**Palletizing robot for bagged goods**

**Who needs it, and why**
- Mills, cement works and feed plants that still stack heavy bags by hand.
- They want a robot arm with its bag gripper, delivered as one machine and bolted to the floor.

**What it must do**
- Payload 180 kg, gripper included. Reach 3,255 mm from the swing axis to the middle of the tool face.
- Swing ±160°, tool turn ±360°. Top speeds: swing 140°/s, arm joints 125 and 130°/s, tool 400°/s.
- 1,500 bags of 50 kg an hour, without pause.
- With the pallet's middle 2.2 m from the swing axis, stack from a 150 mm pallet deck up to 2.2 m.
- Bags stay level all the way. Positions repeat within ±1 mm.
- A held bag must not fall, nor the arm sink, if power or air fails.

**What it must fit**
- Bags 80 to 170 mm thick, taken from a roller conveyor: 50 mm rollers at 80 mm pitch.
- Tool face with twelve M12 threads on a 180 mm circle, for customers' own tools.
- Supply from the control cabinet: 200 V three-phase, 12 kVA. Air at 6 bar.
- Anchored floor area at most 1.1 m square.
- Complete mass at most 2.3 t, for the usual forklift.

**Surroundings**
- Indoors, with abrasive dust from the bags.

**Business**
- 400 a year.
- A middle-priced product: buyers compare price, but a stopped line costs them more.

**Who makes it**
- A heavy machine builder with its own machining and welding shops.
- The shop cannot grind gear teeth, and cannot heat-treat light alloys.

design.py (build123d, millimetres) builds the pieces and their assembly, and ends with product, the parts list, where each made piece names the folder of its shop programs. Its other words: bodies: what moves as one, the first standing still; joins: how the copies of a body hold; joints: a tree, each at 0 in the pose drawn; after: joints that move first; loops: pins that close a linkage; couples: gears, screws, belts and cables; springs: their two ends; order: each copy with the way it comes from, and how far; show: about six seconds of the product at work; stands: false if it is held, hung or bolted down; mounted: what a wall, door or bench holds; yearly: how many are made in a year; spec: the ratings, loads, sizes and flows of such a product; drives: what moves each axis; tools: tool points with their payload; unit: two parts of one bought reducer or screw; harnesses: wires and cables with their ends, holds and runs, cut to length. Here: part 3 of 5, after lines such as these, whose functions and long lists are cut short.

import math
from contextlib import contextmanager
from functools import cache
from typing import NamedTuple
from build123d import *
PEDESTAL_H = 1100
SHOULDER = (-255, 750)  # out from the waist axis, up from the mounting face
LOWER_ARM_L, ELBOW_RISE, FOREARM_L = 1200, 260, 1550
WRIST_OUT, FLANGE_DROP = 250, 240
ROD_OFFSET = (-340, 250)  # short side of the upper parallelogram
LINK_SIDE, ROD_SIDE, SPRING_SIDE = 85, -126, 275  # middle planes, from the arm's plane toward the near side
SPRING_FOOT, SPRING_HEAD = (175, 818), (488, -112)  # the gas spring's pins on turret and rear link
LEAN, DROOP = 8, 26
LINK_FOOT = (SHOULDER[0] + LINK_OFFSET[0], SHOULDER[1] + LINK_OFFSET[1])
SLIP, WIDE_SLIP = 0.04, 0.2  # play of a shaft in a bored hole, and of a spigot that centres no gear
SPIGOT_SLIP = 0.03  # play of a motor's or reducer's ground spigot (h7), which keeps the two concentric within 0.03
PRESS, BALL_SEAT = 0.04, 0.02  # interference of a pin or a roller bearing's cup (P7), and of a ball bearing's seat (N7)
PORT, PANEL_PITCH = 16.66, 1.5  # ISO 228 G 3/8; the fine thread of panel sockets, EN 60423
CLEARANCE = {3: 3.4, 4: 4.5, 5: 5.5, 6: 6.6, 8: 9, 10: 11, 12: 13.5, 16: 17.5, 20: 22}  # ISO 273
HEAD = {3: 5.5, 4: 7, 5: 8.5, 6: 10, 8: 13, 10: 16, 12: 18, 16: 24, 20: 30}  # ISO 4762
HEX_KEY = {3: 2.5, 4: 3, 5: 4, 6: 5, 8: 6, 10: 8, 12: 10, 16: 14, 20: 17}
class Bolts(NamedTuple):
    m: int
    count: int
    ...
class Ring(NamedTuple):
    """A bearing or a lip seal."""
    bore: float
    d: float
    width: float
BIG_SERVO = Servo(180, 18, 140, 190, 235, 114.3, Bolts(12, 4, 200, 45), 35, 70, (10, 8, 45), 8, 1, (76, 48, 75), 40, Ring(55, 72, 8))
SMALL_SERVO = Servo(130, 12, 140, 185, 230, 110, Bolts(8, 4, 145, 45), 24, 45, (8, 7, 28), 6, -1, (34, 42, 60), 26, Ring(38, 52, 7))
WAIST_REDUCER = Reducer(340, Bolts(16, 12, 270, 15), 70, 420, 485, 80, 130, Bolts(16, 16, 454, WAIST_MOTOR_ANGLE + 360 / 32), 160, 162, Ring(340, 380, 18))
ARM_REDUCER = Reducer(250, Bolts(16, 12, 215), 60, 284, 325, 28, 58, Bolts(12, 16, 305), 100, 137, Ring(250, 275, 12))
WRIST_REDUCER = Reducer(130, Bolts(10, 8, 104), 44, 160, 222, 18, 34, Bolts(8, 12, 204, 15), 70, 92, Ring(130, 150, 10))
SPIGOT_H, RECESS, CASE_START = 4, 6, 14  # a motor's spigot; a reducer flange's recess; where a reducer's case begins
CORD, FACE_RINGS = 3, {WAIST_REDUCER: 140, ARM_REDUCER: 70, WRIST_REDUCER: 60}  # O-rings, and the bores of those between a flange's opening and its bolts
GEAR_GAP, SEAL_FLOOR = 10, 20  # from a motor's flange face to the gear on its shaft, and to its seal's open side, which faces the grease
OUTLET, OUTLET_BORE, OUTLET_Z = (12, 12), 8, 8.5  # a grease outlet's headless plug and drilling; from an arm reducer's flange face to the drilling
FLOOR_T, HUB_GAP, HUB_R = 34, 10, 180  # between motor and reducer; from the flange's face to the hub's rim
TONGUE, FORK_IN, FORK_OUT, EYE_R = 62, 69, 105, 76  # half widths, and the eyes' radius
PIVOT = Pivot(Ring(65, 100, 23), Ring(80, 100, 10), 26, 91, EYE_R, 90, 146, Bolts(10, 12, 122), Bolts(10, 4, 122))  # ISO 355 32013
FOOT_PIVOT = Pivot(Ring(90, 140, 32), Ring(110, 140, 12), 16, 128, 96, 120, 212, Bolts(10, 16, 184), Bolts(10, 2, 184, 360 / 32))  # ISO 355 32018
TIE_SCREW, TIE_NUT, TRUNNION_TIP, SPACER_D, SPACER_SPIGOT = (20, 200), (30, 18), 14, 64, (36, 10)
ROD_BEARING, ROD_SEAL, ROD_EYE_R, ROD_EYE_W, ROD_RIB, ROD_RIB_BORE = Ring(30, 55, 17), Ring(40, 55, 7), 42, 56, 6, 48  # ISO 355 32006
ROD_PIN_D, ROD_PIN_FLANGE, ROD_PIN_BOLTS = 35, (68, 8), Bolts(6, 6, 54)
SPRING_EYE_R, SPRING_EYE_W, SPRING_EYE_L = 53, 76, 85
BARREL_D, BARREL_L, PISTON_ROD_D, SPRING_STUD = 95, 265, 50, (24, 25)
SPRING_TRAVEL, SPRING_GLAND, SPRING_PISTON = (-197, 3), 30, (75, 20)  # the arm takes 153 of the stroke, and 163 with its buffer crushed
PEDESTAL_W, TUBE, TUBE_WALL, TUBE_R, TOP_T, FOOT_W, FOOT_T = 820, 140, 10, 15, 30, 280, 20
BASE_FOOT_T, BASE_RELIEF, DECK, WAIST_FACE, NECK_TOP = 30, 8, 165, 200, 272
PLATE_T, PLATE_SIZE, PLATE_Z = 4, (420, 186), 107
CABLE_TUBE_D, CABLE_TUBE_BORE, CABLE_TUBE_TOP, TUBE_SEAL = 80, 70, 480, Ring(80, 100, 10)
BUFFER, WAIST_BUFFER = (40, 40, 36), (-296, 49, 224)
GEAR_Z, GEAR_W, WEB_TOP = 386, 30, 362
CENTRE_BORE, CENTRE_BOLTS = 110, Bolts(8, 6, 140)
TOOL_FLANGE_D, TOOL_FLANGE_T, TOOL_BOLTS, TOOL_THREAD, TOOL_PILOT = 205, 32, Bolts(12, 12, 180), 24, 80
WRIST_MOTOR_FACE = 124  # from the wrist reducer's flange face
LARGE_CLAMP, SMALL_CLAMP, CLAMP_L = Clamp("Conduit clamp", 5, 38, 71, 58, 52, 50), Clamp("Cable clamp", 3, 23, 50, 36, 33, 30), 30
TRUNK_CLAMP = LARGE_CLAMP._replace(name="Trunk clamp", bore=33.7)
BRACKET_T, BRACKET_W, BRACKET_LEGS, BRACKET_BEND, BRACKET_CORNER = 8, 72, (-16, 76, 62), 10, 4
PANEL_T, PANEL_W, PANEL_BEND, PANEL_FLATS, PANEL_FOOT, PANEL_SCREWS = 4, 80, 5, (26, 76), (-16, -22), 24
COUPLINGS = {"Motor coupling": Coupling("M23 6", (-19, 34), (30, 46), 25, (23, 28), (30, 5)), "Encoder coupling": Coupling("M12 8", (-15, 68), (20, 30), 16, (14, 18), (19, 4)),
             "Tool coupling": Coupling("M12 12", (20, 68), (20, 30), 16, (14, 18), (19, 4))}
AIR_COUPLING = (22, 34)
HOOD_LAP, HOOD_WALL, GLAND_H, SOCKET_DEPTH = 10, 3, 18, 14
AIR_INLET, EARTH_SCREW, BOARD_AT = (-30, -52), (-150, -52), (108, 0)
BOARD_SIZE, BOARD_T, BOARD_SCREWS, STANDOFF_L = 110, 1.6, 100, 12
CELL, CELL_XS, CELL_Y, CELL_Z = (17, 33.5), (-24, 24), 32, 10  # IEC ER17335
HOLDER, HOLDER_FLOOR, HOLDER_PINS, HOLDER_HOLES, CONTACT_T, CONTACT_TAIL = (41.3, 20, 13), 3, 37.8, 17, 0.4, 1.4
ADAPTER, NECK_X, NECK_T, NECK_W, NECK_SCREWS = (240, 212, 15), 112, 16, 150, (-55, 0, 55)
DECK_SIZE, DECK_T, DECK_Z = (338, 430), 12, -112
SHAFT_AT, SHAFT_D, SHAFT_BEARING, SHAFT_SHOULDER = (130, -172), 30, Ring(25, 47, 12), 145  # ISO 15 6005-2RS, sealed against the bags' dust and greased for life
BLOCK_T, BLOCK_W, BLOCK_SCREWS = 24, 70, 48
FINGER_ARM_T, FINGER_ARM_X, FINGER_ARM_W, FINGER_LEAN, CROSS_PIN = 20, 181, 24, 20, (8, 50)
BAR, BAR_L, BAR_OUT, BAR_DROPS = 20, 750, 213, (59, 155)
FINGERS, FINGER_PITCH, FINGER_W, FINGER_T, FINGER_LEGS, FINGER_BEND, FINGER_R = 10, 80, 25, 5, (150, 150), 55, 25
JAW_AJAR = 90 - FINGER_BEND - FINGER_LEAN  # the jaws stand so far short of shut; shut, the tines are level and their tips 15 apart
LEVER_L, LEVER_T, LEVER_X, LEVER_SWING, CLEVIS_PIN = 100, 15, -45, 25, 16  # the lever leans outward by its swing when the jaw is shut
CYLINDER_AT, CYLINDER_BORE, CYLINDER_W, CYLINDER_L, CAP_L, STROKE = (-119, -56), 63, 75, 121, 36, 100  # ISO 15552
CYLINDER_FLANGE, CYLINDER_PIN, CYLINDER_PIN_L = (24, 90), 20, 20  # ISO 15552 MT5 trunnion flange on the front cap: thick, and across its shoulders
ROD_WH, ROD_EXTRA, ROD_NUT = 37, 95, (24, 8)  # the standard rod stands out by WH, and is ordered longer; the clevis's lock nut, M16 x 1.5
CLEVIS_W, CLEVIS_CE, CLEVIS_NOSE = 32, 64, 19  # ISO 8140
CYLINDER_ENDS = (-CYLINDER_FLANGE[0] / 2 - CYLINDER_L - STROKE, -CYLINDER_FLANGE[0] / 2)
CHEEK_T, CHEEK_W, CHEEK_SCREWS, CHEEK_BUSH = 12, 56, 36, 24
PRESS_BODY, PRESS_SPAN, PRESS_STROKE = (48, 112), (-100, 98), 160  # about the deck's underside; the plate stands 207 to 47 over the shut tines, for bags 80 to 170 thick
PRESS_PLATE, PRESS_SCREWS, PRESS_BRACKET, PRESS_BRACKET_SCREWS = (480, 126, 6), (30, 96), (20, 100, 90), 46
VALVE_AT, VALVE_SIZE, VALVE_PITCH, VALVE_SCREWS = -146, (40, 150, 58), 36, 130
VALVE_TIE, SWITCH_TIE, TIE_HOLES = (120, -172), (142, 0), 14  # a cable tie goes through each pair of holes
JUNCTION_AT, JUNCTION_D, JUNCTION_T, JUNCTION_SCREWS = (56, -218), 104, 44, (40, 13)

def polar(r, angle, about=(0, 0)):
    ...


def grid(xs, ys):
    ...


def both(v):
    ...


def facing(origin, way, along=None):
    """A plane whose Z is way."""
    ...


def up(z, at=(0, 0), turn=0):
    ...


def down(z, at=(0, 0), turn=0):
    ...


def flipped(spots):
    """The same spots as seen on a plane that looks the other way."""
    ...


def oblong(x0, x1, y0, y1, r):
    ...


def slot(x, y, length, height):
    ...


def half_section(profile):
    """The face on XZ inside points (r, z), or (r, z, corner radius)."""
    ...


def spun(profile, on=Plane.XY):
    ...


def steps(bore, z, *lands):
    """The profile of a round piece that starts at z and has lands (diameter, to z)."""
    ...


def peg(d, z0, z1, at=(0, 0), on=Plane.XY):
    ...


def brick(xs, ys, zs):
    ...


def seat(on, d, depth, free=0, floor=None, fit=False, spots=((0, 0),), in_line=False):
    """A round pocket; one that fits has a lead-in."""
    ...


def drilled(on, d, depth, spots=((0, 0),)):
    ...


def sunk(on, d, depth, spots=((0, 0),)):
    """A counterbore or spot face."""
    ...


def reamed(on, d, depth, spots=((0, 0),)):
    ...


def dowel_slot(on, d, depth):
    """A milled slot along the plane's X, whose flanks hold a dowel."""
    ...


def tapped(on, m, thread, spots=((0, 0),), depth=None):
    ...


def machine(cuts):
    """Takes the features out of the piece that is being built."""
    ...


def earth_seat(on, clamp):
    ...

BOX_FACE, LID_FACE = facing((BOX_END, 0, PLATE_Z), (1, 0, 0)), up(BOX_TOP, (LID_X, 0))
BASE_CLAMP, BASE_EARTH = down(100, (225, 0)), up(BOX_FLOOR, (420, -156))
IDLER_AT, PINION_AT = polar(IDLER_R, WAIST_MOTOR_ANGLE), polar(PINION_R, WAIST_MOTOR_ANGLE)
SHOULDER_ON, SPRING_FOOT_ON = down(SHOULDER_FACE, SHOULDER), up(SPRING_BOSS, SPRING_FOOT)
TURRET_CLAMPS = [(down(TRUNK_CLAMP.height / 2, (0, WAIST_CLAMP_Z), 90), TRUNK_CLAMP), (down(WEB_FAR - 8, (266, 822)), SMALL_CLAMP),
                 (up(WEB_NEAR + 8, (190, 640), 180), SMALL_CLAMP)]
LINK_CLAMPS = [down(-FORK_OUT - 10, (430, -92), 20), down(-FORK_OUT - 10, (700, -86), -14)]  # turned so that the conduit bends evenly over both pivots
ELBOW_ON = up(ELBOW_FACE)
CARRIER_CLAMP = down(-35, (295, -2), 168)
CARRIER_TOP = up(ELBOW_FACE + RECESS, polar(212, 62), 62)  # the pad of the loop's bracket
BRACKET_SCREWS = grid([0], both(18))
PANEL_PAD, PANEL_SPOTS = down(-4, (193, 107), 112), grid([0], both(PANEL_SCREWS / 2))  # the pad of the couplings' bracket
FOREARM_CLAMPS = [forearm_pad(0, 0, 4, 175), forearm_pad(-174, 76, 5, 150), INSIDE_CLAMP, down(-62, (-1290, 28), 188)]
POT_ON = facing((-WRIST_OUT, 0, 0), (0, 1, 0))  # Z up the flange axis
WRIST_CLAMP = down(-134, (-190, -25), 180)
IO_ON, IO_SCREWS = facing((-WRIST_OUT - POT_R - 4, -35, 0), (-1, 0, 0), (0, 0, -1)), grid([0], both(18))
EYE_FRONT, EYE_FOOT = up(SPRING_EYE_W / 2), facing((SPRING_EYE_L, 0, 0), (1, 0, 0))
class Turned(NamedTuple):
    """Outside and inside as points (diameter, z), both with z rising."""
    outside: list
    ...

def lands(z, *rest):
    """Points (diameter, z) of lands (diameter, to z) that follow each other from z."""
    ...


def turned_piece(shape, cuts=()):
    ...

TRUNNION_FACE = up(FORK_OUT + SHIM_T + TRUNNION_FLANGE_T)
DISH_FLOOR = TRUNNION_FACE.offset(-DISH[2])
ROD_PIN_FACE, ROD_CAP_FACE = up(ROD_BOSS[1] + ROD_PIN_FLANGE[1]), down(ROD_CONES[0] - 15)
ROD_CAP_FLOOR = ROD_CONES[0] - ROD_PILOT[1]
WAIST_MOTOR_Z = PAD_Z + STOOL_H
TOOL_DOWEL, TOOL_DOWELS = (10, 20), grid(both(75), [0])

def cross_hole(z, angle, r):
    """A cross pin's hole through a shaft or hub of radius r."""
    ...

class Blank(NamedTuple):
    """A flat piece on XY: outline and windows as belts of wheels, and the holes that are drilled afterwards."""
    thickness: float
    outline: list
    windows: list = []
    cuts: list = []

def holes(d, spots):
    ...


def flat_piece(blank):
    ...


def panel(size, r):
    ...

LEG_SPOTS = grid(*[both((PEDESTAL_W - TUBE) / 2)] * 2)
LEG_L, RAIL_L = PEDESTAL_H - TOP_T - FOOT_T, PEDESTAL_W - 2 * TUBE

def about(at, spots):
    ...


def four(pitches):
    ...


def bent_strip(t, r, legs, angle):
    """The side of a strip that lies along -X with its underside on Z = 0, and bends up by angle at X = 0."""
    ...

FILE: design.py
BRACKET_KNEE = BRACKET_LEGS[1] - BRACKET_BEND - BRACKET_T  # from the screws to where the bend starts
BRACKET_FLATS = (BRACKET_KNEE - BRACKET_LEGS[0], BRACKET_LEGS[2] - BRACKET_BEND - BRACKET_T)
BRACKET_CLAMP = facing((BRACKET_BEND + BRACKET_T, 0, BRACKET_LEGS[2] - CLAMP_L / 2 - 2), (1, 0, 0), (0, 0, 1))
BRACKET_HOLES = about((-BRACKET_KNEE, 0), BRACKET_SCREWS)
BRACKET_CUTS = [tapped(BRACKET_CLAMP, 6, BRACKET_T + 2, SMALL_CLAMP.spots)]


def make_loop_bracket():
    with BuildPart() as bracket:
        extrude(bent_strip(BRACKET_T, BRACKET_BEND, BRACKET_FLATS, 90), BRACKET_W / 2, both=True)
        fillet(bracket.edges().filter_by(lambda e: abs(e.length - BRACKET_T) < 0.01), BRACKET_CORNER)
        machine([drilled(up(BRACKET_T), CLEARANCE[8], BRACKET_T + 1, BRACKET_HOLES), *BRACKET_CUTS])
    return bracket.part


PANEL_BACK, PANEL_HOLES = facing((PANEL_BEND, 0, 0), (1, 0, 0)), about(PANEL_FOOT, PANEL_SPOTS)
PANEL_BORES = [(20.5, AIR_COUPLING), *((size.thread + 0.5, size.at) for size in COUPLINGS.values())]


def make_coupling_bracket():
    with BuildPart() as bracket:
        extrude(bent_strip(PANEL_T, PANEL_BEND, PANEL_FLATS, 90), PANEL_W / 2, both=True)
        fillet(bracket.edges().filter_by(lambda e: abs(e.length - PANEL_T) < 0.01), BRACKET_CORNER)
        machine([drilled(up(PANEL_T), CLEARANCE[6], PANEL_T + 1, PANEL_HOLES), *(drilled(PANEL_BACK.offset(PANEL_T), d, PANEL_T + 1, [at]) for d, at in PANEL_BORES)])
    return bracket.part


FINGER_HOLES = [(drop - BAR_DROPS[0] + BAR / 2 - FINGER_LEGS[0], 0) for drop in BAR_DROPS]
FINGER_CORNERS = (2, 10)


def make_finger():
    with BuildPart() as finger:
        extrude(bent_strip(FINGER_T, FINGER_R, FINGER_LEGS, FINGER_BEND), FINGER_W / 2, both=True)
        for end, r in zip((slice(2), slice(-2, None)), FINGER_CORNERS):
            fillet(finger.edges().filter_by(lambda e: abs(e.length - FINGER_T) < 0.01).sort_by(Axis.X)[end], r)
        machine([drilled(up(FINGER_T), CLEARANCE[6], FINGER_T + 1, FINGER_HOLES)])
    return finger.part


FINGER_SPOTS = [(FINGER_PITCH * (k - (FINGERS - 1) / 2), 0) for k in range(FINGERS)]
BAR_CUTS = [tapped(up(BAR / 2), 6, BAR + 2, FINGER_SPOTS + grid(both(FINGER_ARM_X), [0]))]


def make_finger_bar():
    with BuildPart() as bar:
        Box(BAR_L, BAR, BAR)
        machine(BAR_CUTS)
    return bar.part


ARM_INSIDE = BAR_OUT + BAR / 2
ARM_EDGE = facing((ARM_INSIDE + FINGER_ARM_W, 0, FINGER_ARM_T / 2), (1, 0, 0))
ARM_SCREWS = [(-drop, 0) for drop in BAR_DROPS]
FINGER_ARM = Blank(FINGER_ARM_T, [(0, 0, 30), (ARM_INSIDE - 30, -40, -30), (ARM_INSIDE + FINGER_ARM_W / 2, -BAR_DROPS[1] - 8, FINGER_ARM_W / 2), (ARM_INSIDE + FINGER_ARM_W - 60, -40, 60)], [],
                   [reamed(up(FINGER_ARM_T), SHAFT_BEARING.bore, FINGER_ARM_T + 1), cross_hole(FINGER_ARM_T / 2, 90, 30), drilled(ARM_EDGE, CLEARANCE[6], FINGER_ARM_W + 1, ARM_SCREWS)])
LEVER = Blank(LEVER_T, [(0, 0, 26), (LEVER_L, 0, 16)], [],
              [seat(up(LEVER_T), SHAFT_D, LEVER_T + 1, fit=True), reamed(up(LEVER_T), CLEVIS_PIN, LEVER_T + 1, [(LEVER_L, 0)]), cross_hole(LEVER_T / 2, 90, 26.5)])
NECK_H = -DECK_Z - ADAPTER[2]
NECK_ENDS = [facing((0, s * NECK_H / 2, NECK_T / 2), (0, s, 0)) for s in both(1)]
NECK_CUTS = [tapped(on, 8, 22, grid(NECK_SCREWS, [0])) for on in NECK_ENDS]
NECK_SPOTS, FLANGE_SCREWS = grid(both(NECK_X), NECK_SCREWS), TOOL_BOLTS.spots[1::2]
ADAPTER_FACE = up(ADAPTER[2])
ADAPTER_PLATE = Blank(ADAPTER[2], panel(ADAPTER, 16), holes(60, [(0, 0)]),
                      [drilled(ADAPTER_FACE, CLEARANCE[12], ADAPTER[2] + 1, FLANGE_SCREWS), reamed(up(ADAPTER[2], TOOL_DOWELS[0]), TOOL_DOWEL[0], TOOL_DOWEL[1] / 2 + 0.5),
                       dowel_slot(up(ADAPTER[2], TOOL_DOWELS[1]), TOOL_DOWEL[0], TOOL_DOWEL[1] / 2 + 0.5),
                       sunk(ADAPTER_FACE, 14, 9, NECK_SPOTS), drilled(ADAPTER_FACE, CLEARANCE[8], ADAPTER[2] + 1, NECK_SPOTS)])
CHEEK_H = CYLINDER_AT[1] - DECK_Z
CHEEK_XS = [LEVER_X + s * ((CYLINDER_FLANGE[1] + CHEEK_T) / 2 + 0.5) for s in both(1)]
CHEEK = Blank(CHEEK_T, [*oblong(*both(CHEEK_W / 2), -CHEEK_H, 0, 2)[:2], (0, 0, 20)], [],
              [reamed(up(CHEEK_T), CHEEK_BUSH, CHEEK_T + 1), tapped(facing((0, -CHEEK_H, CHEEK_T / 2), (0, -1, 0)), 6, 16, grid(both(CHEEK_SCREWS / 2), [0]))])


def and_opposite(spots):
    return spots + [(-x, -y) for x, y in spots]


BLOCK_X = SHAFT_SHOULDER + BLOCK_T / 2
BLOCK_SPOTS = and_opposite(about((0, SHAFT_AT[0]), four((2 * BLOCK_X, BLOCK_SCREWS))))
CHEEK_SPOTS = and_opposite(about((0, CYLINDER_AT[0]), grid(CHEEK_XS, both(CHEEK_SCREWS / 2))))
VALVE_SPOTS = grid([VALVE_AT], both(VALVE_SCREWS / 2))
JUNCTION_FEET = grid(both(JUNCTION_SCREWS[0] / 2), [JUNCTION_SCREWS[1]])
PRESS_BRACKET_SPOTS = grid([(PRESS_BODY[0] + PRESS_BRACKET[0]) / 2], both(PRESS_BRACKET_SCREWS / 2))
PRESS_SIDE, PRESS_SIDE_SCREWS = facing((PRESS_BODY[0] / 2, 0, PRESS_SPAN[0]), (1, 0, 0)), grid(both(21), (21, 69))
PRESS_BRACKET_CUTS = [tapped(up(0), 8, 20, PRESS_BRACKET_SPOTS), drilled(PRESS_SIDE.offset(PRESS_BRACKET[0]), CLEARANCE[8], PRESS_BRACKET[0] + 1, PRESS_SIDE_SCREWS)]

GRIPPER_DECK = Blank(DECK_T, panel(DECK_SIZE, 12),
                     [panel([size + 2 for size in PRESS_BODY], 3), *([(s * LEVER_X, s * y, CLEVIS_W / 2 + 2) for y in (SHAFT_AT[0] - 60, SHAFT_AT[0] + 45)] for s in both(1))],
                     [drilled(up(DECK_T), CLEARANCE[8], DECK_T + 1, NECK_SPOTS + BLOCK_SPOTS + PRESS_BRACKET_SPOTS),
                      drilled(up(DECK_T), CLEARANCE[6], DECK_T + 1, CHEEK_SPOTS + VALVE_SPOTS + about(JUNCTION_AT, JUNCTION_FEET)
                              + about(VALVE_TIE, grid([0], both(TIE_HOLES / 2))) + about(SWITCH_TIE, grid(both(TIE_HOLES / 2), [0])))])
PRESS_BLANK = Blank(PRESS_PLATE[2], panel(PRESS_PLATE, 30), [*holes(CLEARANCE[8], four(PRESS_SCREWS)), *(slot(x, 0, 160, 66) for x in both(135))])


def make_finger_arm():
    return flat_piece(FINGER_ARM)


def make_lever():
    return flat_piece(LEVER)


def make_adapter_plate():
    return flat_piece(ADAPTER_PLATE)


def make_cylinder_cheek():
    return flat_piece(CHEEK)


def make_gripper_deck():
    return flat_piece(GRIPPER_DECK)


def make_press_plate():
    return flat_piece(PRESS_BLANK)


def make_neck_plate():
    with BuildPart() as neck:
        Box(NECK_W, NECK_H, NECK_T, align=(Align.CENTER, Align.CENTER, Align.MIN))
        machine(NECK_CUTS)
    return neck.part


def make_press_bracket():
    with BuildPart() as bracket:
        with Locations((PRESS_BODY[0] / 2, 0)):
            Box(*PRESS_BRACKET, align=(Align.MIN, Align.CENTER, Align.MAX))
        machine(PRESS_BRACKET_CUTS)
    return bracket.part


BLOCK_SPAN = (-32, DECK_Z - DECK_T - SHAFT_AT[1])
BLOCK_CUTS = [seat(down(0), SHAFT_BEARING.d - BALL_SEAT, SHAFT_BEARING.width, fit=True), seat(down(SHAFT_BEARING.width), 40, BLOCK_T - SHAFT_BEARING.width + 1),
              tapped(facing((0, BLOCK_SPAN[1], BLOCK_T / 2), (0, 1, 0)), 8, 22, grid(both(BLOCK_SCREWS / 2), [0]))]


def make_bearing_block():
    with BuildPart() as block:
        add(brick(both(BLOCK_W / 2), BLOCK_SPAN, (0, BLOCK_T)))
        machine(BLOCK_CUTS)
    return block.part


# ================================================================ bought parts
ON_FLOOR = (Align.CENTER, Align.CENTER, Align.MIN)


def sleeve(bore, d, z0, z1, edge=0.8):
    return turned_piece(Turned(lands(z0, (d, z1)), lands(z0, (bore, z1)), edge))


def make_screw(m, length):
    """ISO 4762."""
    with BuildPart() as screw:
        revolve(half_section(Turned(lands(-length, (m, 0), (HEAD[m], m)), [], m / 12).profile), Axis.Z)
        with BuildSketch(up(m)):
            RegularPolygon(HEX_KEY[m] / 2, 6, major_radius=False)
        extrude(amount=-0.55 * m, mode=Mode.SUBTRACT)
    return screw.part


BUTTON_SCREW = (8, 16)  # its low round head spares the bag


def make_button_screw():
    """ISO 7380."""
    m, length = BUTTON_SCREW
    with BuildPart() as screw:
        with BuildSketch(Plane.XZ):
            with BuildLine():
                dome = RadiusArc((0.35 * m, 0.55 * m), (0.875 * m, m / 12), m)
                Polyline(dome @ 1, (0.875 * m, 0), (m / 2, 0), (m / 2, 0.6 - length), (m / 2 - 0.6, -length), (0, -length), (0, 0.55 * m), dome @ 0)
            make_face()
        revolve(axis=Axis.Z)
        with BuildSketch(up(0.55 * m)):
            RegularPolygon(2.5, 6, major_radius=False)
        extrude(amount=-m / 3, mode=Mode.SUBTRACT)
    return screw.part


def make_outlet_plug():
    """ISO 4026."""
    m, length = OUTLET
    with BuildPart() as plug:
        revolve(half_section(Turned(lands(-length, (m, 0)), [], 0.6).profile), Axis.Z)
        with BuildSketch():
            RegularPolygon(m / 4, 6, major_radius=False)
        extrude(amount=-0.4 * m, mode=Mode.SUBTRACT)
    return plug.part


def make_nut(m, flats, height):
    with BuildPart() as nut:
        with BuildSketch():
            RegularPolygon(flats / 2, 6, major_radius=False)
            Circle(m / 2, mode=Mode.SUBTRACT)
        extrude(amount=height)
    return nut.part


def make_pin(d, length):
    """ISO 2338."""
    return turned_piece(Turned(lands(0, (d, length))))


def make_cross_pin():
    """ISO 8748; free, its coil is 0.4 wider than the hole."""
    return sleeve(CROSS_PIN[0] / 2, CROSS_PIN[0] + 2 * PRESS, 0, CROSS_PIN[1], 0.6)


def make_washer(size):
    with BuildPart() as washer:
        with BuildSketch():
            Circle(size.d / 2)
            Circle(size.bore / 2, mode=Mode.SUBTRACT)
        extrude(amount=size.width)
    return washer.part


def make_race(size, outer):
    split, w = size.bore + (size.d - size.bore) * 0.36 + 0.06 * outer, size.width
    raceway = [(split, 0), (split, 0.3 * w), (split - 2.5, 0.4 * w), (split - 2.5, 0.6 * w), (split, 0.7 * w), (split, w)]
    return turned_piece(Turned(lands(0, (size.d, w)), raceway) if outer else Turned(raceway, lands(0, (size.bore, w))))


def make_taper_race(size, outer):
    """Cup or cone of a tapered roller bearing; the cup's back is on Z = 0."""
    small, large, cup_w = size.d - (size.d - size.bore) * 0.45, size.d - (size.d - size.bore) * 0.18, round(0.76 * size.width, 1)
    if outer:
        return turned_piece(Turned(lands(0, (size.d, cup_w)), [(small, 0), (large, cup_w)]))
    return turned_piece(Turned([(small + (large - small) / cup_w - 0.06, 1), (large - 0.06, cup_w), (large - 0.06, size.width)], lands(1, (size.bore, size.width))))


def make_lip_seal(size):
    """DIN 3760 A as fitted, with its open side on Z = 0; free, its rubber rim is 0.3 wider and its lip 1.5 narrower."""
    r, out, w = size.bore / 2, size.d / 2, size.width
    with BuildPart() as seal:
        revolve(half_section([(r, 1.5), (r + 2.5, 1), (r + 2.5, w - 2), (out - 2, w - 2), (out - 2, 0), (out - 0.6, 0), (out, 0.6), (out, w - 0.6), (out - 0.6, w), (r + 1, w), (r, 2.5)]), Axis.Z)
    return seal.part


def make_o_ring(bore):
    """It is squeezed by a sixth in a spigot's groove, and by a fifth in a face's."""
    with BuildPart() as ring:
        Torus((bore + CORD) / 2, CORD / 2)
    return ring.part


def make_tube_grommet():
    bore, grip, rim = CABLE_TUBE_BORE / 2 - 4.5, CABLE_TUBE_BORE / 2 + 0.5, CABLE_TUBE_D / 2 - 0.5
    with BuildPart() as grommet:
        revolve(half_section([(bore, -16, 2), (grip - 1.5, -16), (grip, -13), (grip, 0), (rim, 0), (rim, 5, 2), (bore, 5, 5)]), Axis.Z)
    return grommet.part


def flange_cuts(unit):
    return [tapped(down(0), unit.flange_bolts.m, 2 * unit.flange_bolts.m, unit.flange_bolts.spots)]


def collar_cuts(unit):
    bolts, top = unit.collar_bolts, up(unit.collar_to)
    return [tapped(top, bolts.m, 34, bolts.spots) if unit is WAIST_REDUCER else drilled(top, CLEARANCE[bolts.m], unit.collar_to - unit.collar_from + 1, bolts.spots)]


def flange_lands(unit, play=0.0):
    return ((unit.flange - SLIP + play, unit.flange_l - 14 - play), (unit.flange + 14 + play, unit.flange_l + play))


def make_reducer_flange(unit):
    bore = {WAIST_REDUCER: 124, ARM_REDUCER: 58, WRIST_REDUCER: 27}[unit]
    with BuildPart() as flange:
        revolve(half_section(Turned(lands(0, (unit.flange - SPIGOT_SLIP, RECESS + 1)) + lands(RECESS + 2, *flange_lands(unit)), lands(0, (bore, unit.flange_l))).profile), Axis.Z)
        if ring := FACE_RINGS.get(unit):
            revolve(half_section(steps(ring - 2, 0, (ring + 2 * CORD, 0.8 * CORD))), Axis.Z, mode=Mode.SUBTRACT)
        machine(flange_cuts(unit))
    return flange.part


def make_reducer_case(unit):
    bore = {WAIST_REDUCER: [(120.2, unit.length)], ARM_REDUCER: [(38, unit.length)], WRIST_REDUCER: [(27, 66), (41, unit.length)]}[unit]
    groove, tail = unit.collar_to + 8, [(unit.flange, unit.length)] * (unit is not WAIST_REDUCER)
    outside = lands(CASE_START, (unit.body - 2, unit.collar_from), (unit.collar, unit.collar_to), (unit.body - SPIGOT_SLIP, groove), (unit.body - 5, groove + 4),
                    (unit.body - SPIGOT_SLIP, unit.body_to if tail else unit.length), *tail)
    return turned_piece(Turned(outside, lands(CASE_START, (unit.seal.d, CASE_START + unit.seal.width), *flange_lands(unit, 0.1), *bore), 0.5), collar_cuts(unit))


SLEEVE_TOP = GEAR_Z - WAIST_FACE
SLEEVE_CUTS = [tapped(up(SLEEVE_TOP), CENTRE_BOLTS.m, 19, CENTRE_BOLTS.spots)]


def make_input_sleeve():
    return turned_piece(Turned(lands(30, (120, SLEEVE_TOP - 18), (160, SLEEVE_TOP), (CENTRE_BORE - SLIP, SLEEVE_TOP + 8)), lands(30, (CABLE_TUBE_D + 12, SLEEVE_TOP + 8))), SLEEVE_CUTS)


INPUT_GEAR = {BIG_SERVO: (36, 162), SMALL_SERVO: (25, 81)}  # across its teeth, and its tip from the motor's face


def key_slot(servo, play=0.0):
    """Where a key stands on +X of a motor's shaft."""
    w, h, length = servo.key
    with BuildSketch(facing((servo.shaft / 2 + 3 - h, 0, servo.shaft_l - 3 - length / 2), (1, 0, 0), (0, 0, 1))) as key:
        SlotOverall(length + play, w)
    return key.sketch


def make_key(servo):
    with BuildPart() as key:
        extrude(key_slot(servo), servo.key[1])
    return key.part


def make_input_gear(servo):
    tips, end = INPUT_GEAR[servo]
    with BuildPart() as pinion:
        revolve(half_section(Turned(lands(GEAR_GAP, (servo.seal.bore, servo.shaft_l + 9), (tips - 6, end - 14), (tips, end)),
                                    lands(GEAR_GAP, (servo.shaft, servo.shaft_l), (CLEARANCE[servo.end_screw], end)), 0.5).profile), Axis.Z)
        add(brick((0, servo.shaft / 2 + 3.3), both(servo.key[0] / 2), (0, servo.shaft_l)), mode=Mode.SUBTRACT)
    return pinion.part


SOCKET_X = 24


def servo_socket(servo, encoder):
    """The mouth of the power and brake socket (M40, or M23 at the wrist), or of the encoder's (M12)."""
    return facing((SOCKET_X, servo.box_side * (servo.square / 2 + 26), -servo.brake + (12 if encoder else servo.box[2] - servo.socket / 2 - 5)), (1, 0, 0))


def servo_section(servo, less):
    notch = servo.bolts.spots[0][0] - HEAD[servo.bolts.m] / 2 - 3
    with BuildSketch() as section:
        Rectangle(servo.square - less, 2 * notch)
        Rectangle(2 * notch, servo.square - less)
        fillet(section.vertices(), 5)
    return section.sketch


def make_stator(servo):
    """Flange, wound frame and terminal box."""
    half, (across, out, along) = servo.square / 2, servo.box
    box_end = along - servo.brake - 2
    with BuildPart() as stator:
        with BuildSketch():
            Rectangle(servo.square, servo.square)
            Circle(servo.bolts.circle / 2 + servo.bolts.m + 1, mode=Mode.INTERSECT)
            with Locations(*servo.bolts.spots):
                Circle(CLEARANCE[servo.bolts.m] / 2, mode=Mode.SUBTRACT)
        extrude(amount=-servo.plate)
        extrude(servo_section(servo, 6), -servo.frame)
        add(sleeve(servo.shaft + 8, servo.spigot - SPIGOT_SLIP, -2, SPIGOT_H))
        add(brick((SOCKET_X - 14 - across, SOCKET_X - 14), sorted(servo.box_side * y for y in (half, half + out)), (box_end - along, box_end)))
        add(brick((-20, SOCKET_X - 14), sorted(servo.box_side * y for y in (half - 6, half + 1)), (-servo.frame, box_end)))
        for encoder, d in ((False, servo.socket), (True, 14)):
            add(peg(d, -15, 0, on=servo_socket(servo, encoder)))
            add(peg(d - 5, -2, 0, on=servo_socket(servo, encoder)), mode=Mode.SUBTRACT)
        revolve(half_section(steps(0, -servo.frame, (20.1, -servo.frame + 16), (0.55 * servo.square + 1, -28), (servo.shaft + 6.1, SPIGOT_H))), Axis.Z, mode=Mode.SUBTRACT)
    return stator.part


def rotor_cuts(servo):
    return [tapped(up(servo.shaft_l), servo.end_screw, 3 * servo.end_screw)]


def make_rotor(servo):
    """Shaft with magnet stack, brake disc and code disc."""
    with BuildPart() as rotor:
        revolve(half_section(Turned(lands(-servo.brake - 22, (50, -servo.brake - 19), (10, -servo.frame - 28), (0.55 * servo.square, -servo.frame - 20), (20, -servo.frame + 16.2),
                                          (0.55 * servo.square, -28.2), (servo.shaft + 6, GEAR_GAP), (servo.shaft, servo.shaft_l))).profile), Axis.Z)
        extrude(key_slot(servo), servo.key[1], mode=Mode.SUBTRACT)
        machine(rotor_cuts(servo))
    return rotor.part


def cover_screws(on, bolts):
    """The sunk heads of the screws that hold a bought unit together."""
    m = bolts.m
    with Locations(on), Locations(*bolts.spots):
        add(spun(steps(HEAD[m], -m, (HEAD[m] + 2, 0))), mode=Mode.SUBTRACT)
        add(peg(HEX_KEY[m], -m / 2, 0), mode=Mode.SUBTRACT)


def make_brake(servo):
    with BuildPart() as brake:
        extrude(servo_section(servo, 2).moved(Pos(0, 0, -servo.frame)), servo.frame - servo.brake)
        chamfer(brake.edges().group_by(Axis.Z)[0], 3)
        cover_screws(down(-servo.brake), Bolts(5, 4, 0.85 * servo.square, 45))
        revolve(half_section(steps(0, -servo.brake, (12, -servo.frame - 28.3), (0.55 * servo.square + 4, -servo.frame - 19.7), (22, -servo.frame))), Axis.Z, mode=Mode.SUBTRACT)
    return brake.part


def make_encoder(servo):
    with BuildPart() as cover:
        revolve(half_section([(0, -servo.encoder), (43, -servo.encoder, 6), (46, -servo.brake), (0, -servo.brake)]), Axis.Z)
        add(brick((-20, 10), sorted((0, servo.box_side * (servo.square / 2 - 4))), (-servo.brake - 20, -servo.brake)))
        add(peg(56, -servo.brake - 26, -servo.brake), mode=Mode.SUBTRACT)
        cover_screws(down(-servo.encoder), Bolts(3, 4, 64, 45))
    return cover.part


SPRING_TOP = polar(math.hypot(*SPRING_HEAD), 90 + LEAN + math.degrees(math.atan2(SPRING_HEAD[1], SPRING_HEAD[0])), LINK_FOOT)
SPRING_L = math.dist(SPRING_FOOT, SPRING_TOP) - 2 * SPRING_EYE_L  # between the eyes
ROD_OUT = SPRING_L - BARREL_L


def make_piston_rod():
    piston = ROD_OUT + SPRING_GLAND + SPRING_TRAVEL[1]
    return turned_piece(Turned(lands(-SPRING_STUD[1], (SPRING_STUD[0], 0), (PISTON_ROD_D, piston), (SPRING_PISTON[0] - 0.1, piston + SPRING_PISTON[1]))))


def make_barrel():
    room = ROD_OUT + SPRING_GLAND + SPRING_PISTON[1] + SPRING_TRAVEL[1] - SPRING_TRAVEL[0]
    with BuildPart() as barrel:
        revolve(half_section(Turned(lands(ROD_OUT, (BARREL_D + 4, ROD_OUT + 12), (BARREL_D, SPRING_L), (SPRING_STUD[0], SPRING_L + SPRING_STUD[1])),
                                    lands(ROD_OUT, (PISTON_ROD_D + 0.1, ROD_OUT + SPRING_GLAND), (SPRING_PISTON[0], room), (0, SPRING_L + SPRING_STUD[1]))).profile), Axis.Z)
        add(peg(28, 40, 66, on=facing((0, 0, SPRING_L - 20), (1, 0, 0))))  # filling valve's cap
    return barrel.part


BELLOWS_FOLDS, BELLOWS_D, BELLOWS_WAIST = 5, 112, 68


def make_bellows():
    cuff, grip = 10, 0.97 * PISTON_ROD_D / 2
    outside = [(BELLOWS_WAIST / 2, 0), *((BELLOWS_D / 2 if k % 2 else BELLOWS_WAIST / 2, cuff + k * (ROD_OUT - 2 * cuff) / (2 * BELLOWS_FOLDS)) for k in range(2 * BELLOWS_FOLDS + 1)),
               (BELLOWS_WAIST / 2, ROD_OUT)]
    wall = [[(r - t, z, 4) if r > BELLOWS_WAIST / 2 else (r - t, z) for r, z in outside] for t in (0, 3)]
    with BuildPart() as bellows:
        revolve(half_section([(grip, cuff - 2), (grip, 0), *wall[0], *wall[1][:0:-1]]), Axis.Z)
    return bellows.part


def make_buffer():
    with BuildPart() as buffer:
        Box(*BUFFER, align=ON_FLOOR)
        fillet(buffer.edges().filter_by(Axis.Z), 4)
        with Locations(up(BUFFER[2])):
            CounterBoreHole(CLEARANCE[8] / 2, 7.5, BUFFER[2] - 16)
    return buffer.part


def make_clamp(size):
    r, half = size.bore / 2, CLAMP_L / 2
    with BuildPart() as clamp:
        Box(CLAMP_L, size.width, size.height, align=ON_FLOOR)
        fillet(clamp.edges().filter_by(Axis.Z), 8)
        add(spun([(0, -half), (r + 2, -half), (r, 4 - half), (r, half - 4), (r + 2, half), (0, half)], facing((0, 0, size.height / 2), (1, 0, 0))), mode=Mode.SUBTRACT)
        with Locations(up(size.height)), Locations(*size.spots):
            CounterBoreHole(CLEARANCE[6] / 2, 5.25, size.height - size.grip)
    return clamp.part


def make_socket(inlet):
    with BuildPart() as socket:
        for wide, long, high in (inlet.flange, inlet.body, (inlet.cutout[0] - 2, inlet.cutout[1] - 2, -PLATE_T - SOCKET_DEPTH)):
            with BuildSketch():
                RectangleRounded(wide, long, 4)
            extrude(amount=high)
        machine([drilled(up(inlet.flange[2]), CLEARANCE[inlet.screw[0]], inlet.flange[2] + 1, four(inlet.screws))])
    return socket.part


def hood_top(inlet):
    return inlet.body[2] - HOOD_LAP + inlet.hood


def make_hood(inlet):
    *mouth, seat_z = inlet.body
    skirt = [size + 2 * HOOD_WALL for size in mouth]
    with BuildPart() as hood:
        for size, z in ((skirt, seat_z - HOOD_LAP), (skirt, seat_z + inlet.hood / 2), ([min(size, 1.5 * inlet.gland) for size in skirt], hood_top(inlet))):
            with BuildSketch(up(z)):
                RectangleRounded(*size, 6)
        loft(ruled=True)
        with BuildSketch(up(hood_top(inlet))):
            RegularPolygon(inlet.gland / 2, 6, major_radius=False, rotation=30)
        extrude(amount=GLAND_H)
        with BuildSketch(up(seat_z)):
            RectangleRounded(*mouth, 4)
        extrude(amount=-HOOD_LAP, mode=Mode.SUBTRACT)
    return hood.part


def make_coupling(size):
    """Its shoulder lies on Z = 0, and the plug comes from +Z."""
    (body, rear), (nose, mouth) = size.body, size.nose
    return turned_piece(Turned(lands(-rear, (body - 6, 12 - rear), (body, 0), (size.thread, 12), (nose, mouth)), lands(-rear, (0, mouth - 2), (nose - 4, mouth)), 0.5))


def make_bulkhead_union():
    with BuildPart() as union:
        add(turned_piece(Turned(lands(-24, (20, 20)), lands(-24, (12, -22), (0, 18), (12, 20)))))
        with BuildSketch():
            RegularPolygon(12, 6, major_radius=False)
            Circle(8, mode=Mode.SUBTRACT)
        extrude(amount=6)
    return union.part


LOCK_WASHER = Ring(6.4, 11, 0.7)


def make_lock_washer():
    """DIN 6798 A, pressed flat; its teeth cut through the paint."""
    with BuildPart() as washer:
        with BuildSketch():
            Circle(LOCK_WASHER.d / 2)
            Circle(LOCK_WASHER.bore / 2, mode=Mode.SUBTRACT)
            with PolarLocations(LOCK_WASHER.d / 2, 12):
                Rectangle(2, 0.4, mode=Mode.SUBTRACT)
        extrude(amount=LOCK_WASHER.width)
    return washer.part


def make_cheek_bush():
    return sleeve(CYLINDER_PIN, CHEEK_BUSH + PRESS, 0, CHEEK_T, 0.4)


def make_standoff():
    with BuildPart() as post:
        with BuildSketch():
            RegularPolygon(2.75, 6, major_radius=False)
        extrude(amount=STANDOFF_L)
        add(peg(3, -PLATE_T, 0))
        add(peg(3, STANDOFF_L - 7, STANDOFF_L), mode=Mode.SUBTRACT)
    return post.part


ON_CELL = facing((0, 0, CELL_Z), (-1, 0, 0))


def make_cell():
    d, length = CELL
    return turned_piece(Turned(lands(-length / 2, (d, length / 2 - 1.2), (6.3, length / 2)), [], 0.4))


CONTACT_BACK = (HOLDER_PINS + CONTACT_T) / 2


def make_cell_holder():
    """A cradle with two clips that reach over the cell."""
    with BuildPart() as holder:
        Box(*HOLDER, align=ON_FLOOR)
        add(peg(CELL[0] + 0.4, *both(CONTACT_BACK), on=ON_CELL), mode=Mode.SUBTRACT)
        with PolarLocations(0, 2):
            add(brick((6, CONTACT_BACK), both(HOLDER[1]), (HOLDER_FLOOR, HOLDER[2])), mode=Mode.SUBTRACT)
            add(brick((CONTACT_BACK - CONTACT_T, CONTACT_BACK), both(CONTACT_TAIL / 2), (0, HOLDER_FLOOR)), mode=Mode.SUBTRACT)
    return holder.part


def make_cell_contact():
    """A leaf with a solder tail; it is bent 0.3 further than the cell lets it stand."""
    nose = CELL[1] / 2 - 0.3 + CONTACT_T
    spine = [(CONTACT_BACK, -2 * BOARD_T), (CONTACT_BACK, HOLDER_FLOOR + 1), (nose, CELL_Z - 1), (nose, CELL_Z + 1), (CONTACT_BACK - 0.7, HOLDER[2])]
    with BuildPart() as contact:
        extrude(half_section(spine + [(x - CONTACT_T, z) for x, z in spine[::-1]]), 3, both=True)
        add([brick((0, HOLDER[0]), sorted((y, 5 * y)), (-HOLDER[2], HOLDER_FLOOR)) for y in both(CONTACT_TAIL / 2)], mode=Mode.SUBTRACT)
    return contact.part


HOSE_WAY = 120  # the gripper's hose hangs forward and to the far side, between two swivelling elbows
POST_INLET, POST_OUTLET = facing((-32, 22, 42), (0, 1, 0)), Plane((0, 0, 62), z_dir=(*polar(1, HOSE_WAY), -0.1)).offset(25)


def make_air_post():
    """Two push-in elbows on a threaded post."""
    with BuildPart() as post:
        revolve(half_section(steps(0, -15, (10, 0), (19, 78))), Axis.Z)
        add(peg(18, 0, 44, on=facing((0, 0, POST_INLET.origin.Z), (-1, 0, 0))))
        add([peg(17, -22, 0, on=POST_INLET), peg(17, -25, 0, on=POST_OUTLET)])
    return post.part


IO_BOX = (36, 60, 30)
IO_SOCKETS = [facing((IO_BOX[0] / 2 + 10, 0, 18), (1, 0, 0)), Plane((-IO_BOX[0] / 2, 0, 20), z_dir=(-1, 0.1, 0.2)).offset(14)]


def make_io_box():
    """A feed-through for the gripper's signals, with an M12 socket on each side."""
    with BuildPart() as box:
        Box(*IO_BOX, align=ON_FLOOR)
        fillet(box.edges().filter_by(Axis.Z), 4)
        add([peg(14, -22, 0, on=on) for on in IO_SOCKETS])
        machine([drilled(up(IO_BOX[2]), CLEARANCE[6], IO_BOX[2] + 1, IO_SCREWS)])
    return box.part


ELBOW_MOUTH = facing((22, 0, 16), (1, 0, 0))


def make_elbow_fitting():
    with BuildPart() as fitting:
        revolve(half_section(steps(0, -8, (PORT, 0), (15, ELBOW_MOUTH.origin.Z + 8))), Axis.Z)
        with BuildSketch():
            RegularPolygon(9.5, 6, major_radius=False)
        extrude(amount=6)
        add(peg(14, -ELBOW_MOUTH.origin.X, 0, on=ELBOW_MOUTH))
    return fitting.part


CYLINDER_PORTS = [facing((x, CYLINDER_W / 2, 0), (0, 1, 0), (0, 0, 1)) for x in (CYLINDER_ENDS[0] + 20, CYLINDER_ENDS[1] - 20)]
PISTON = (-82, -52)  # when the fingers are shut
SWITCH, SWITCH_AT = (30, 6, 5), (sum(PISTON) / 2, CYLINDER_W / 2 - 3, 0)
SWITCH_LEAD = facing((-SWITCH[0] / 2, 7, 0), (-1, 0, 0))


def make_cylinder():
    """Barrel with end caps and trunnion flange; the rod leaves along +X."""
    (rear, front), (thick, shoulders) = CYLINDER_ENDS, CYLINDER_FLANGE
    nose, pins = front + thick + 4, shoulders / 2 + CYLINDER_PIN_L
    with BuildPart() as cylinder:
        for x0, x1, w, r in ((rear, rear + CAP_L, CYLINDER_W, 14), (rear + CAP_L, front - CAP_L, CYLINDER_W - 2, 22), (front - CAP_L, front, CYLINDER_W, 14)):
            with BuildSketch(Plane.YZ.offset(x0)):
                RectangleRounded(w, w, r)
            extrude(amount=x1 - x0)
        with BuildSketch(Plane.YZ.offset(front)):
            RectangleRounded(CYLINDER_W, shoulders, 20)
        extrude(amount=thick)
        add(peg(45, front, nose, on=Plane.YZ))
        add(turned_piece(Turned(lands(-pins, (CYLINDER_PIN - SLIP, pins)))))
        add(spun(steps(0, PISTON[0] - STROKE, (CYLINDER_BORE, PISTON[1]), (20.1, nose)), Plane.YZ), mode=Mode.SUBTRACT)
        add([peg(9, rear, rear + 12, at, Plane.YZ) for at in four((48, 48))], mode=Mode.SUBTRACT)
        add([peg(PORT, -11, 0, on=on) for on in CYLINDER_PORTS], mode=Mode.SUBTRACT)
        with Locations(SWITCH_AT):
            Box(SWITCH[0], SWITCH[2], SWITCH[1], mode=Mode.SUBTRACT)
    return cylinder.part


def make_switch():
    with BuildPart() as switch:
        Box(SWITCH[0], SWITCH[2], SWITCH[1])
        add(brick((-SWITCH[0] / 2, 0), (0, 10), both(SWITCH[1] / 2)))
    return switch.part


LEVER_PIN, LEVER_PIN_SHUT = (polar(LEVER_L, 90 - LEVER_SWING + ajar, SHAFT_AT) for ajar in (JAW_AJAR, 0))
CLEVIS_X = math.dist(CYLINDER_AT, LEVER_PIN)
JAW_SHUT = round(CLEVIS_X - math.dist(CYLINDER_AT, LEVER_PIN_SHUT))  # the ends of the piston's way inward
JAW_OPEN = JAW_SHUT + STROKE


def make_cylinder_rod():
    """Piston, rod, lock nut and clevis, which is set on the rod's thread until the shut tines are level."""
    shoulder, heel, half = CYLINDER_ENDS[1] + ROD_WH + ROD_EXTRA + JAW_OPEN, CLEVIS_X - CLEVIS_CE, CLEVIS_W / 2
    with BuildPart() as rod:
        add(spun(steps(0, PISTON[0] + JAW_SHUT, (CYLINDER_BORE - 0.1, PISTON[1] + JAW_SHUT), (20, shoulder), (16, heel), (26, heel + 24)), Plane.YZ))
        with BuildSketch(Plane.YZ.offset(heel)):
            RegularPolygon(ROD_NUT[0] / 2, 6, major_radius=False)
        extrude(amount=-ROD_NUT[1])
        add(brick((heel + 22, CLEVIS_X + CLEVIS_NOSE), both(half), both(half)))
        add(brick((CLEVIS_X - CLEVIS_W, CLEVIS_X + CLEVIS_NOSE), both(half), both(half / 2)), mode=Mode.SUBTRACT)
        add(peg(CLEVIS_PIN, -half, half, (CLEVIS_X, 0)), mode=Mode.SUBTRACT)
    return rod.part


def make_clevis_pin():
    return turned_piece(Turned(lands(-21, (CLEVIS_PIN - SLIP, -17.4), (12, -16.05), (CLEVIS_PIN - SLIP, 16), (22, 19)), [], 0.3))


def make_e_clip():
    with BuildPart() as clip:
        with BuildSketch():
            Circle(11.5)
            Circle(6, mode=Mode.SUBTRACT)
            Rectangle(14, 10.4, align=(Align.MIN, Align.CENTER), mode=Mode.SUBTRACT)
        extrude(amount=1.3)
    return clip.part


PRESS_BODY_CUTS = [tapped(PRESS_SIDE, 8, 18, PRESS_SIDE_SCREWS)]
PRESS_FOOT = down(PRESS_SPAN[0] - 22)
PRESS_SLIDE_CUTS = [tapped(PRESS_FOOT, 8, 14, four(PRESS_SCREWS))]
PRESS_GUIDES, PRESS_PISTON = grid([0], both(39)), (PRESS_SPAN[1] - 22, PRESS_SPAN[1] - 10)
PRESS_PORTS = [facing((-PRESS_BODY[0] / 2 - 14, y, z), (-1, 0, 0)) for y, z in ((-12, -76), (20, -34))]  # the rod's side, which lifts, and the cap's


def make_press_body():
    with BuildPart() as body:
        add(brick(*(both(size / 2) for size in PRESS_BODY), PRESS_SPAN))
        chamfer(body.edges().filter_by(Axis.Z), 2)
        add([peg(14, -15, 0, on=on) for on in PRESS_PORTS])
        revolve(half_section(steps(0, PRESS_SPAN[0], (16.1, PRESS_PISTON[0] - PRESS_STROKE), (32, PRESS_PISTON[1]))), Axis.Z, mode=Mode.SUBTRACT)
        add([peg(16.1, *PRESS_SPAN, at) for at in PRESS_GUIDES], mode=Mode.SUBTRACT)
        machine(PRESS_BODY_CUTS)
    return body.part


def make_press_slide():
    foot = PRESS_FOOT.origin.Z
    with BuildPart() as slide:
        add(brick(both(PRESS_BODY[0] / 2 - 2), both(PRESS_BODY[1] / 2 - 1), (foot, foot + 12)))
        revolve(half_section(steps(0, foot, (16, PRESS_PISTON[0]), (31.9, PRESS_PISTON[1]))), Axis.Z)
        add([peg(16, foot, PRESS_SPAN[1] + 8, at) for at in PRESS_GUIDES])
        machine(PRESS_SLIDE_CUTS)
    return slide.part


VALVE_CUTS = [tapped(down(0), 6, 16, grid([0], both(VALVE_SCREWS / 2)))]
VALVE_OUTLETS = [[facing((-VALVE_SIZE[0] / 2 - 12, k * VALVE_PITCH + 12, z), (-1, 0, 0)) for z in (14, 34)] for k in (-1, 0, 1)]  # the lower one is under pressure at rest
VALVE_INLET = Plane((-6, VALVE_SIZE[1] / 2, 14), z_dir=(*polar(1, HOSE_WAY + 30), 0.3)).offset(14)
VALVE_SOCKET = facing((0, -VALVE_SIZE[1] / 2 - 10, 30), (0, -1, 0))


def make_valve_block():
    long, wide, high = VALVE_SIZE
    with BuildPart() as block:
        Box(long, wide, 44, align=ON_FLOOR)
        with Locations(*((0, pair[0].origin.Y, 44) for pair in VALVE_OUTLETS)):
            Box(long - 2, VALVE_PITCH - 10, high - 44, align=ON_FLOOR)
        add([peg(14, -13, 0, on=on) for on in (*sum(VALVE_OUTLETS, []), VALVE_SOCKET)] + [peg(18, -19, 0, on=VALVE_INLET)])
        machine(VALVE_CUTS)
    return block.part


JUNCTION_CUTS = [tapped(down(0), 6, 16, flipped(JUNCTION_FEET))]
JUNCTION_SOCKETS = [Plane((JUNCTION_D / 2 + 2, 0, 108), z_dir=(-0.3, 0.5, 1)).offset(14), *(facing((JUNCTION_D / 2 + 26, 0, z), (1, 0, 0)) for z in (52, 74, 96))]


def make_junction_box():
    with BuildPart() as box:
        front = facing((0, -JUNCTION_T / 2, JUNCTION_D / 2 + 1), (0, -1, 0))
        add(spun([(0, -JUNCTION_T), (JUNCTION_D / 2, -JUNCTION_T), (JUNCTION_D / 2, 0, 8), (30, 0), (30, 3), (23, 3), (23, 0), (0, 0)], front))
        add(brick(both(28), both(JUNCTION_T / 2 - 1), (0, 24)))
        add(brick((JUNCTION_D / 2 - 14, JUNCTION_D / 2 + 16), both(16), (18, 108)))
        add([peg(14, -22, 0, on=on) for on in JUNCTION_SOCKETS])
        machine(JUNCTION_CUTS)
    return box.part


# ================================================================ where the links stand
MOUNT = Pos(0, 0, PEDESTAL_H)
SIDE = MOUNT * Plane.XZ.location
ARM_TOP = polar(LOWER_ARM_L, 90 + LEAN, SHOULDER)
ELBOW = (ARM_TOP[0], ARM_TOP[1] + ELBOW_RISE)
AT_LOWER_ARM = SIDE * Pos(*SHOULDER) * Rot(0, 0, 90 + LEAN)
AT_REAR_LINK = SIDE * Pos(*LINK_FOOT, LINK_SIDE) * Rot(0, 0, 90 + LEAN)
AT_CARRIER = SIDE * Pos(*ELBOW)
AT_FOREARM = AT_CARRIER * Rot(0, 0, DROOP)
AT_ROD = AT_CARRIER * Pos(*ROD_OFFSET, ROD_SIDE) * Rot(0, 0, DROOP)
AT_WRIST = SIDE * Pos(*polar(-FOREARM_L, DROOP, ELBOW))
AT_HAND = AT_WRIST * POT_ON.offset(-FLANGE_DROP).location
AT_SPRING = SIDE * Pos(*SPRING_FOOT, SPRING_SIDE) * Rot(0, 0, math.degrees(math.atan2(SPRING_TOP[1] - SPRING_FOOT[1], SPRING_TOP[0] - SPRING_FOOT[0])))
AT_STRUT = AT_SPRING * EYE_FOOT.location * Rot(0, 0, 90)
AT_PLATE = MOUNT * BOX_FACE.location
AT_BOARD = AT_PLATE * down(-STANDOFF_L, BOARD_AT).location

AT_MOTORS = {"waist": MOUNT * down(WAIST_MOTOR_Z, PINION_AT).location, "shoulder": SIDE * SHOULDER_ON.offset(-FLOOR_T).location,
             "elbow": AT_CARRIER * ELBOW_ON.offset(-FLOOR_T).location, "flange": AT_HAND * down(TOOL_FLANGE_T - RECESS + WRIST_MOTOR_FACE, turn=90).location}
AT_BRACKET = AT_CARRIER * CARRIER_TOP.location * Pos(BRACKET_KNEE, 0)
AT_VALVES, AT_JUNCTION, AT_PRESS = AT_HAND * Pos(VALVE_AT, 0, DECK_Z), AT_HAND * Pos(*JUNCTION_AT, DECK_Z), AT_HAND * Pos(0, 0, DECK_Z - DECK_T)
JAWS = {"far": AT_HAND, "near": AT_HAND * Rot(0, 0, 180)}
AT_SHAFTS = {jaw: at * facing((0, *SHAFT_AT), (1, 0, 0)).location * Rot(0, 0, -FINGER_LEAN) for jaw, at in JAWS.items()}
AT_CYLINDERS = {jaw: at * facing((LEVER_X, *CYLINDER_AT), (1, 0, 0), (0, LEVER_PIN[0] - CYLINDER_AT[0], LEVER_PIN[1] - CYLINDER_AT[1])).location for jaw, at in JAWS.items()}
AT_FITTINGS = {jaw: [at * on.location * Rot(0, 0, 180 * (jaw == "far")) for on in CYLINDER_PORTS] for jaw, at in AT_CYLINDERS.items()}
AT_PANEL = AT_CARRIER * PANEL_PAD.location * Pos(*PANEL_FOOT).inverse()
CLAMPS = {"base": (MOUNT * BASE_CLAMP.location, TRUNK_CLAMP, "frame"),
          **{name: (SIDE * on.location, clamp, "turret") for name, (on, clamp) in zip(("waist", "web far", "web near"), TURRET_CLAMPS)},
          **{name: (AT_REAR_LINK * on.location, LARGE_CLAMP, "rear link") for name, on in zip(("link foot", "link head"), LINK_CLAMPS)},
          "carrier": (AT_CARRIER * CARRIER_CLAMP.location, LARGE_CLAMP, "carrier"), "loop": (AT_BRACKET * BRACKET_CLAMP.location, SMALL_CLAMP, "carrier"),
          **{name: (AT_FOREARM * on.location, SMALL_CLAMP, "forearm") for name, on in zip(("elbow", "window", "inside", "outlet"), FOREARM_CLAMPS)},
          "wrist": (AT_WRIST * WRIST_CLAMP.location, SMALL_CLAMP, "wrist")}
BONDS = {body: at * earth_seat(Plane.XY, clamp).location for at, clamp, body in map(CLAMPS.get, ("link foot", "outlet", "wrist"))}  # the links' earth screws

# ================================================================ order of assembly
# Screws are class 12.9 and go in with medium threadlocker, grease plugs and the input gears' screws with sealant.
# The base's eight M20 are tightened to 430 N m only (130 kN), for the mild steel that they go into.
# The pivots' tie screws and their class 12 nuts take 550 N m (170 kN).
# The seams of gear case, turret and stool, of the waist reducer's collar and of the wrist's motor adapter get liquid flange sealant; the collar's threads are blind.
PLACES, BODIES, JOINS, ORDER = {}, {"frame": []}, [], []
BENCHES = [ORDER]
OVER = Rot(180, 0, 0)


def point(at, *local):
    return [round(v, 3) + 0.0 for v in (at * Pos(*local)).position]


def heading(at, *local):
    return [round(v, 6) + 0.0 for v in (at * Pos(*(local or (0, 0, 1)))).position - at.position]


def rise(z):
    return Pos(0, 0, z)


UP, DOWN, NEAR, FAR = [0, 0, 1], [0, 0, -1], [0, -1, 0], [0, 1, 0]


def step(names, way, travel):
    BENCHES[-1].append({"put": names, "from": way, "travel": travel} if BENCHES[-1] else {"put": names})


def put_unit(parts, travel=60, way=None):
    """One step that puts copies (piece, place, body); unless told otherwise, they come in against the first one's Z."""
    names = []
    for piece, at, body in parts:
        PLACES.setdefault(piece, []).append(at)
        names.append(f"{piece}-{len(PLACES[piece])}")
        BODIES.setdefault(body, []).append(names[-1])
    step(names, way or heading(parts[0][1]), travel)
    return names


def put(piece, at, body, travel=60, way=None, spots=((0, 0),), **joins):
    names = put_unit([(piece, at * Pos(*s), body) for s in spots], travel, way)
    JOINS.extend([name, other, kind] for kind, other in joins.items() for name in names)
    return names[0]


def screws(m, length, at, body, spots=((0, 0),), kind="Screw"):
    put(f"{kind} M{m}x{length}", at, body, length + 30, spots=spots)


@contextmanager
def group(name, way, travel):
    """What is built on the bench, and then put as one."""
    BENCHES.append([])
    yield
    ORDER.append({"group": name, "steps": BENCHES.pop()})
    step(["@" + name], way, travel)


def fit_buffer(at, body):
    put("Buffer", at, body)
    screws(8, 30, at * rise(16), body)


def fit_bearing(name, at, housing, outer_body, inner_body, rings=("outer ring", "inner ring")):
    outer, _ = put_unit([(f"{name} {ring}", at, body) for ring, body in zip(rings, (outer_body, inner_body))])
    JOINS.append([outer, housing, "press"])


def fill_eye(kind, at, housing, body, other):
    """Two opposed tapered roller bearings and their seals."""
    shoulder, seal = {"Pivot": (PIVOT.shoulder, TONGUE - 1 - PIVOT.seal.width), "Foot": (FOOT_PIVOT.shoulder, TONGUE - 1 - FOOT_PIVOT.seal.width),
                      "Rod": (ROD_RIB / 2, ROD_EYE_W / 2 - 0.5 - ROD_SEAL.width)}[kind]
    for side in (at, at * OVER):
        fit_bearing(f"{kind} bearing", side * rise(shoulder), housing, body, other, ("cup", "cone"))
        put(f"{kind} seal", side * rise(seal), body, 30, press=housing)


def pin_fork(at, body, pivot=PIVOT, piece="Trunnion", shim="Pivot shim"):
    for side in (at, at * OVER):
        with group(f"{piece.lower()} {len(PLACES.get(piece, ())) + 1}", heading(side), 100):
            put(piece, side, body)
            put(shim, side * rise(FORK_OUT), body, 100, heading(side, 0, 0, -1))
        screws(pivot.screws.m, 35, side * TRUNNION_FACE.location, body, pivot.screw_spots, "Trunnion screw")
        if side is at:
            put("Pivot spacer", at * OVER, body, 150)
    screws(*TIE_SCREW, at * DISH_FLOOR.location, body, kind="Tie screw")
    put("Tie nut", at * OVER * DISH_FLOOR.location, body)


def pin_rod(at, body):
    put("Rod pin", at, body, 110)
    screws(6, 20, at * ROD_PIN_FACE.location, body, ROD_PIN_BOLTS.spots)
    put("Rod shim", at * rise(ROD_CAP_FLOOR), body, 30, FAR)
    put("Rod cap", at, body, 30, FAR)
    screws(12, 35, at * ROD_CAP_FACE.location, body)


def fit_reducer(name, unit, at, flange_body, case_body, way, travel, *more):
    with group(f"{case_body} reducer", way, travel):
        case = put_unit([(f"{name} reducer case", at, case_body), (f"{name} reducer flange", at, flange_body), *more])[0]
        put(f"{name} reducer seal", at * down(CASE_START + unit.seal.width).location, case_body, 40, press=case)
        put(f"{name} reducer O-ring", at * rise(unit.collar_to + 10), case_body, 100)
        if unit in FACE_RINGS:
            put(f"{name} reducer face ring", at * down(0.4 * CORD).location, flange_body, 20)


def fit_servo(name, servo, axis, body, turn=0, gear=None):
    at, rotor = AT_MOTORS[axis], f"{axis} rotor"
    put_unit([(f"{name} stator", at, body), (f"{name} rotor", at * Rot(0, 0, turn), rotor), (f"{name} brake", at, body), (f"{name} encoder", at, body)])
    put(f"{name} key", at * Rot(0, 0, turn), rotor, 20, heading(at * Rot(0, 0, turn), 1, 0, 0))
    if gear:
        put(gear, at, rotor, 80)
        screws(servo.end_screw, {BIG_SERVO: 110, SMALL_SERVO: 50}[servo], at * rise(INPUT_GEAR[servo][1]), rotor)


def bolt_servo(servo, axis, body, length):
    screws(servo.bolts.m, length, AT_MOTORS[axis] * down(-servo.plate).location, body, servo.bolts.spots)


def fit_arm_reducer(at_case, at_flange, link, holder):
    unit = ARM_REDUCER
    fit_reducer("Arm", unit, at_case, holder, link, heading(at_case, 0, 0, -1), 160)
    PLACES["Arm reducer flange"][-1] = at_flange
    screws(12, 50, at_case * down(unit.collar_from).location, link, unit.collar_bolts.spots)


def fit_arm_motor(axis, holder):
    at = AT_MOTORS[axis]
    screws(16, 45, at * down(17).location, holder, ARM_REDUCER.flange_bolts.spots)
    put("Motor seal", at * down(SEAL_FLOOR).location, holder, 130, press=f"{holder.capitalize()}-1")
    with group(f"{axis} motor", heading(at, 0, 0, -1), 300):
        fit_servo("Servo", BIG_SERVO, axis, holder, gear="Arm reducer input gear")
    bolt_servo(BIG_SERVO, axis, holder, 35)


def plan_pedestal():
    put("Pedestal foot", Pos(), "frame", spots=LEG_SPOTS)
    legs = {s: put("Pedestal leg", Pos(*s, FOOT_T), "frame", weld=f"Pedestal foot-{k}") for k, s in enumerate(LEG_SPOTS, 1)}
    rails = []
    for turn in range(0, 360, 90):
        at = Rot(0, 0, turn) * facing((-RAIL_L / 2, LEG_SPOTS[0][1], PEDESTAL_H - TOP_T - TUBE / 2), (1, 0, 0)).location
        rails.append(put("Pedestal rail", at, "frame", 160, UP))
        JOINS.extend([rails[-1], leg, "weld"] for s, leg in legs.items() if math.dist(s, point(at, 0, 0, RAIL_L / 2)[:2]) < RAIL_L)  # MIG fillets
    top = put("Pedestal top", MOUNT * rise(-TOP_T), "frame")
    JOINS.extend([top, tube, "weld"] for tube in (*legs.values(), *rails))


def fit_earth(at, body="frame"):
    put("Earth lock washer", at, body, 200)
    put("Earth screw M6x12", at * rise(LOCK_WASHER.width + 1), body, 200)  # the ring terminal lies under its head
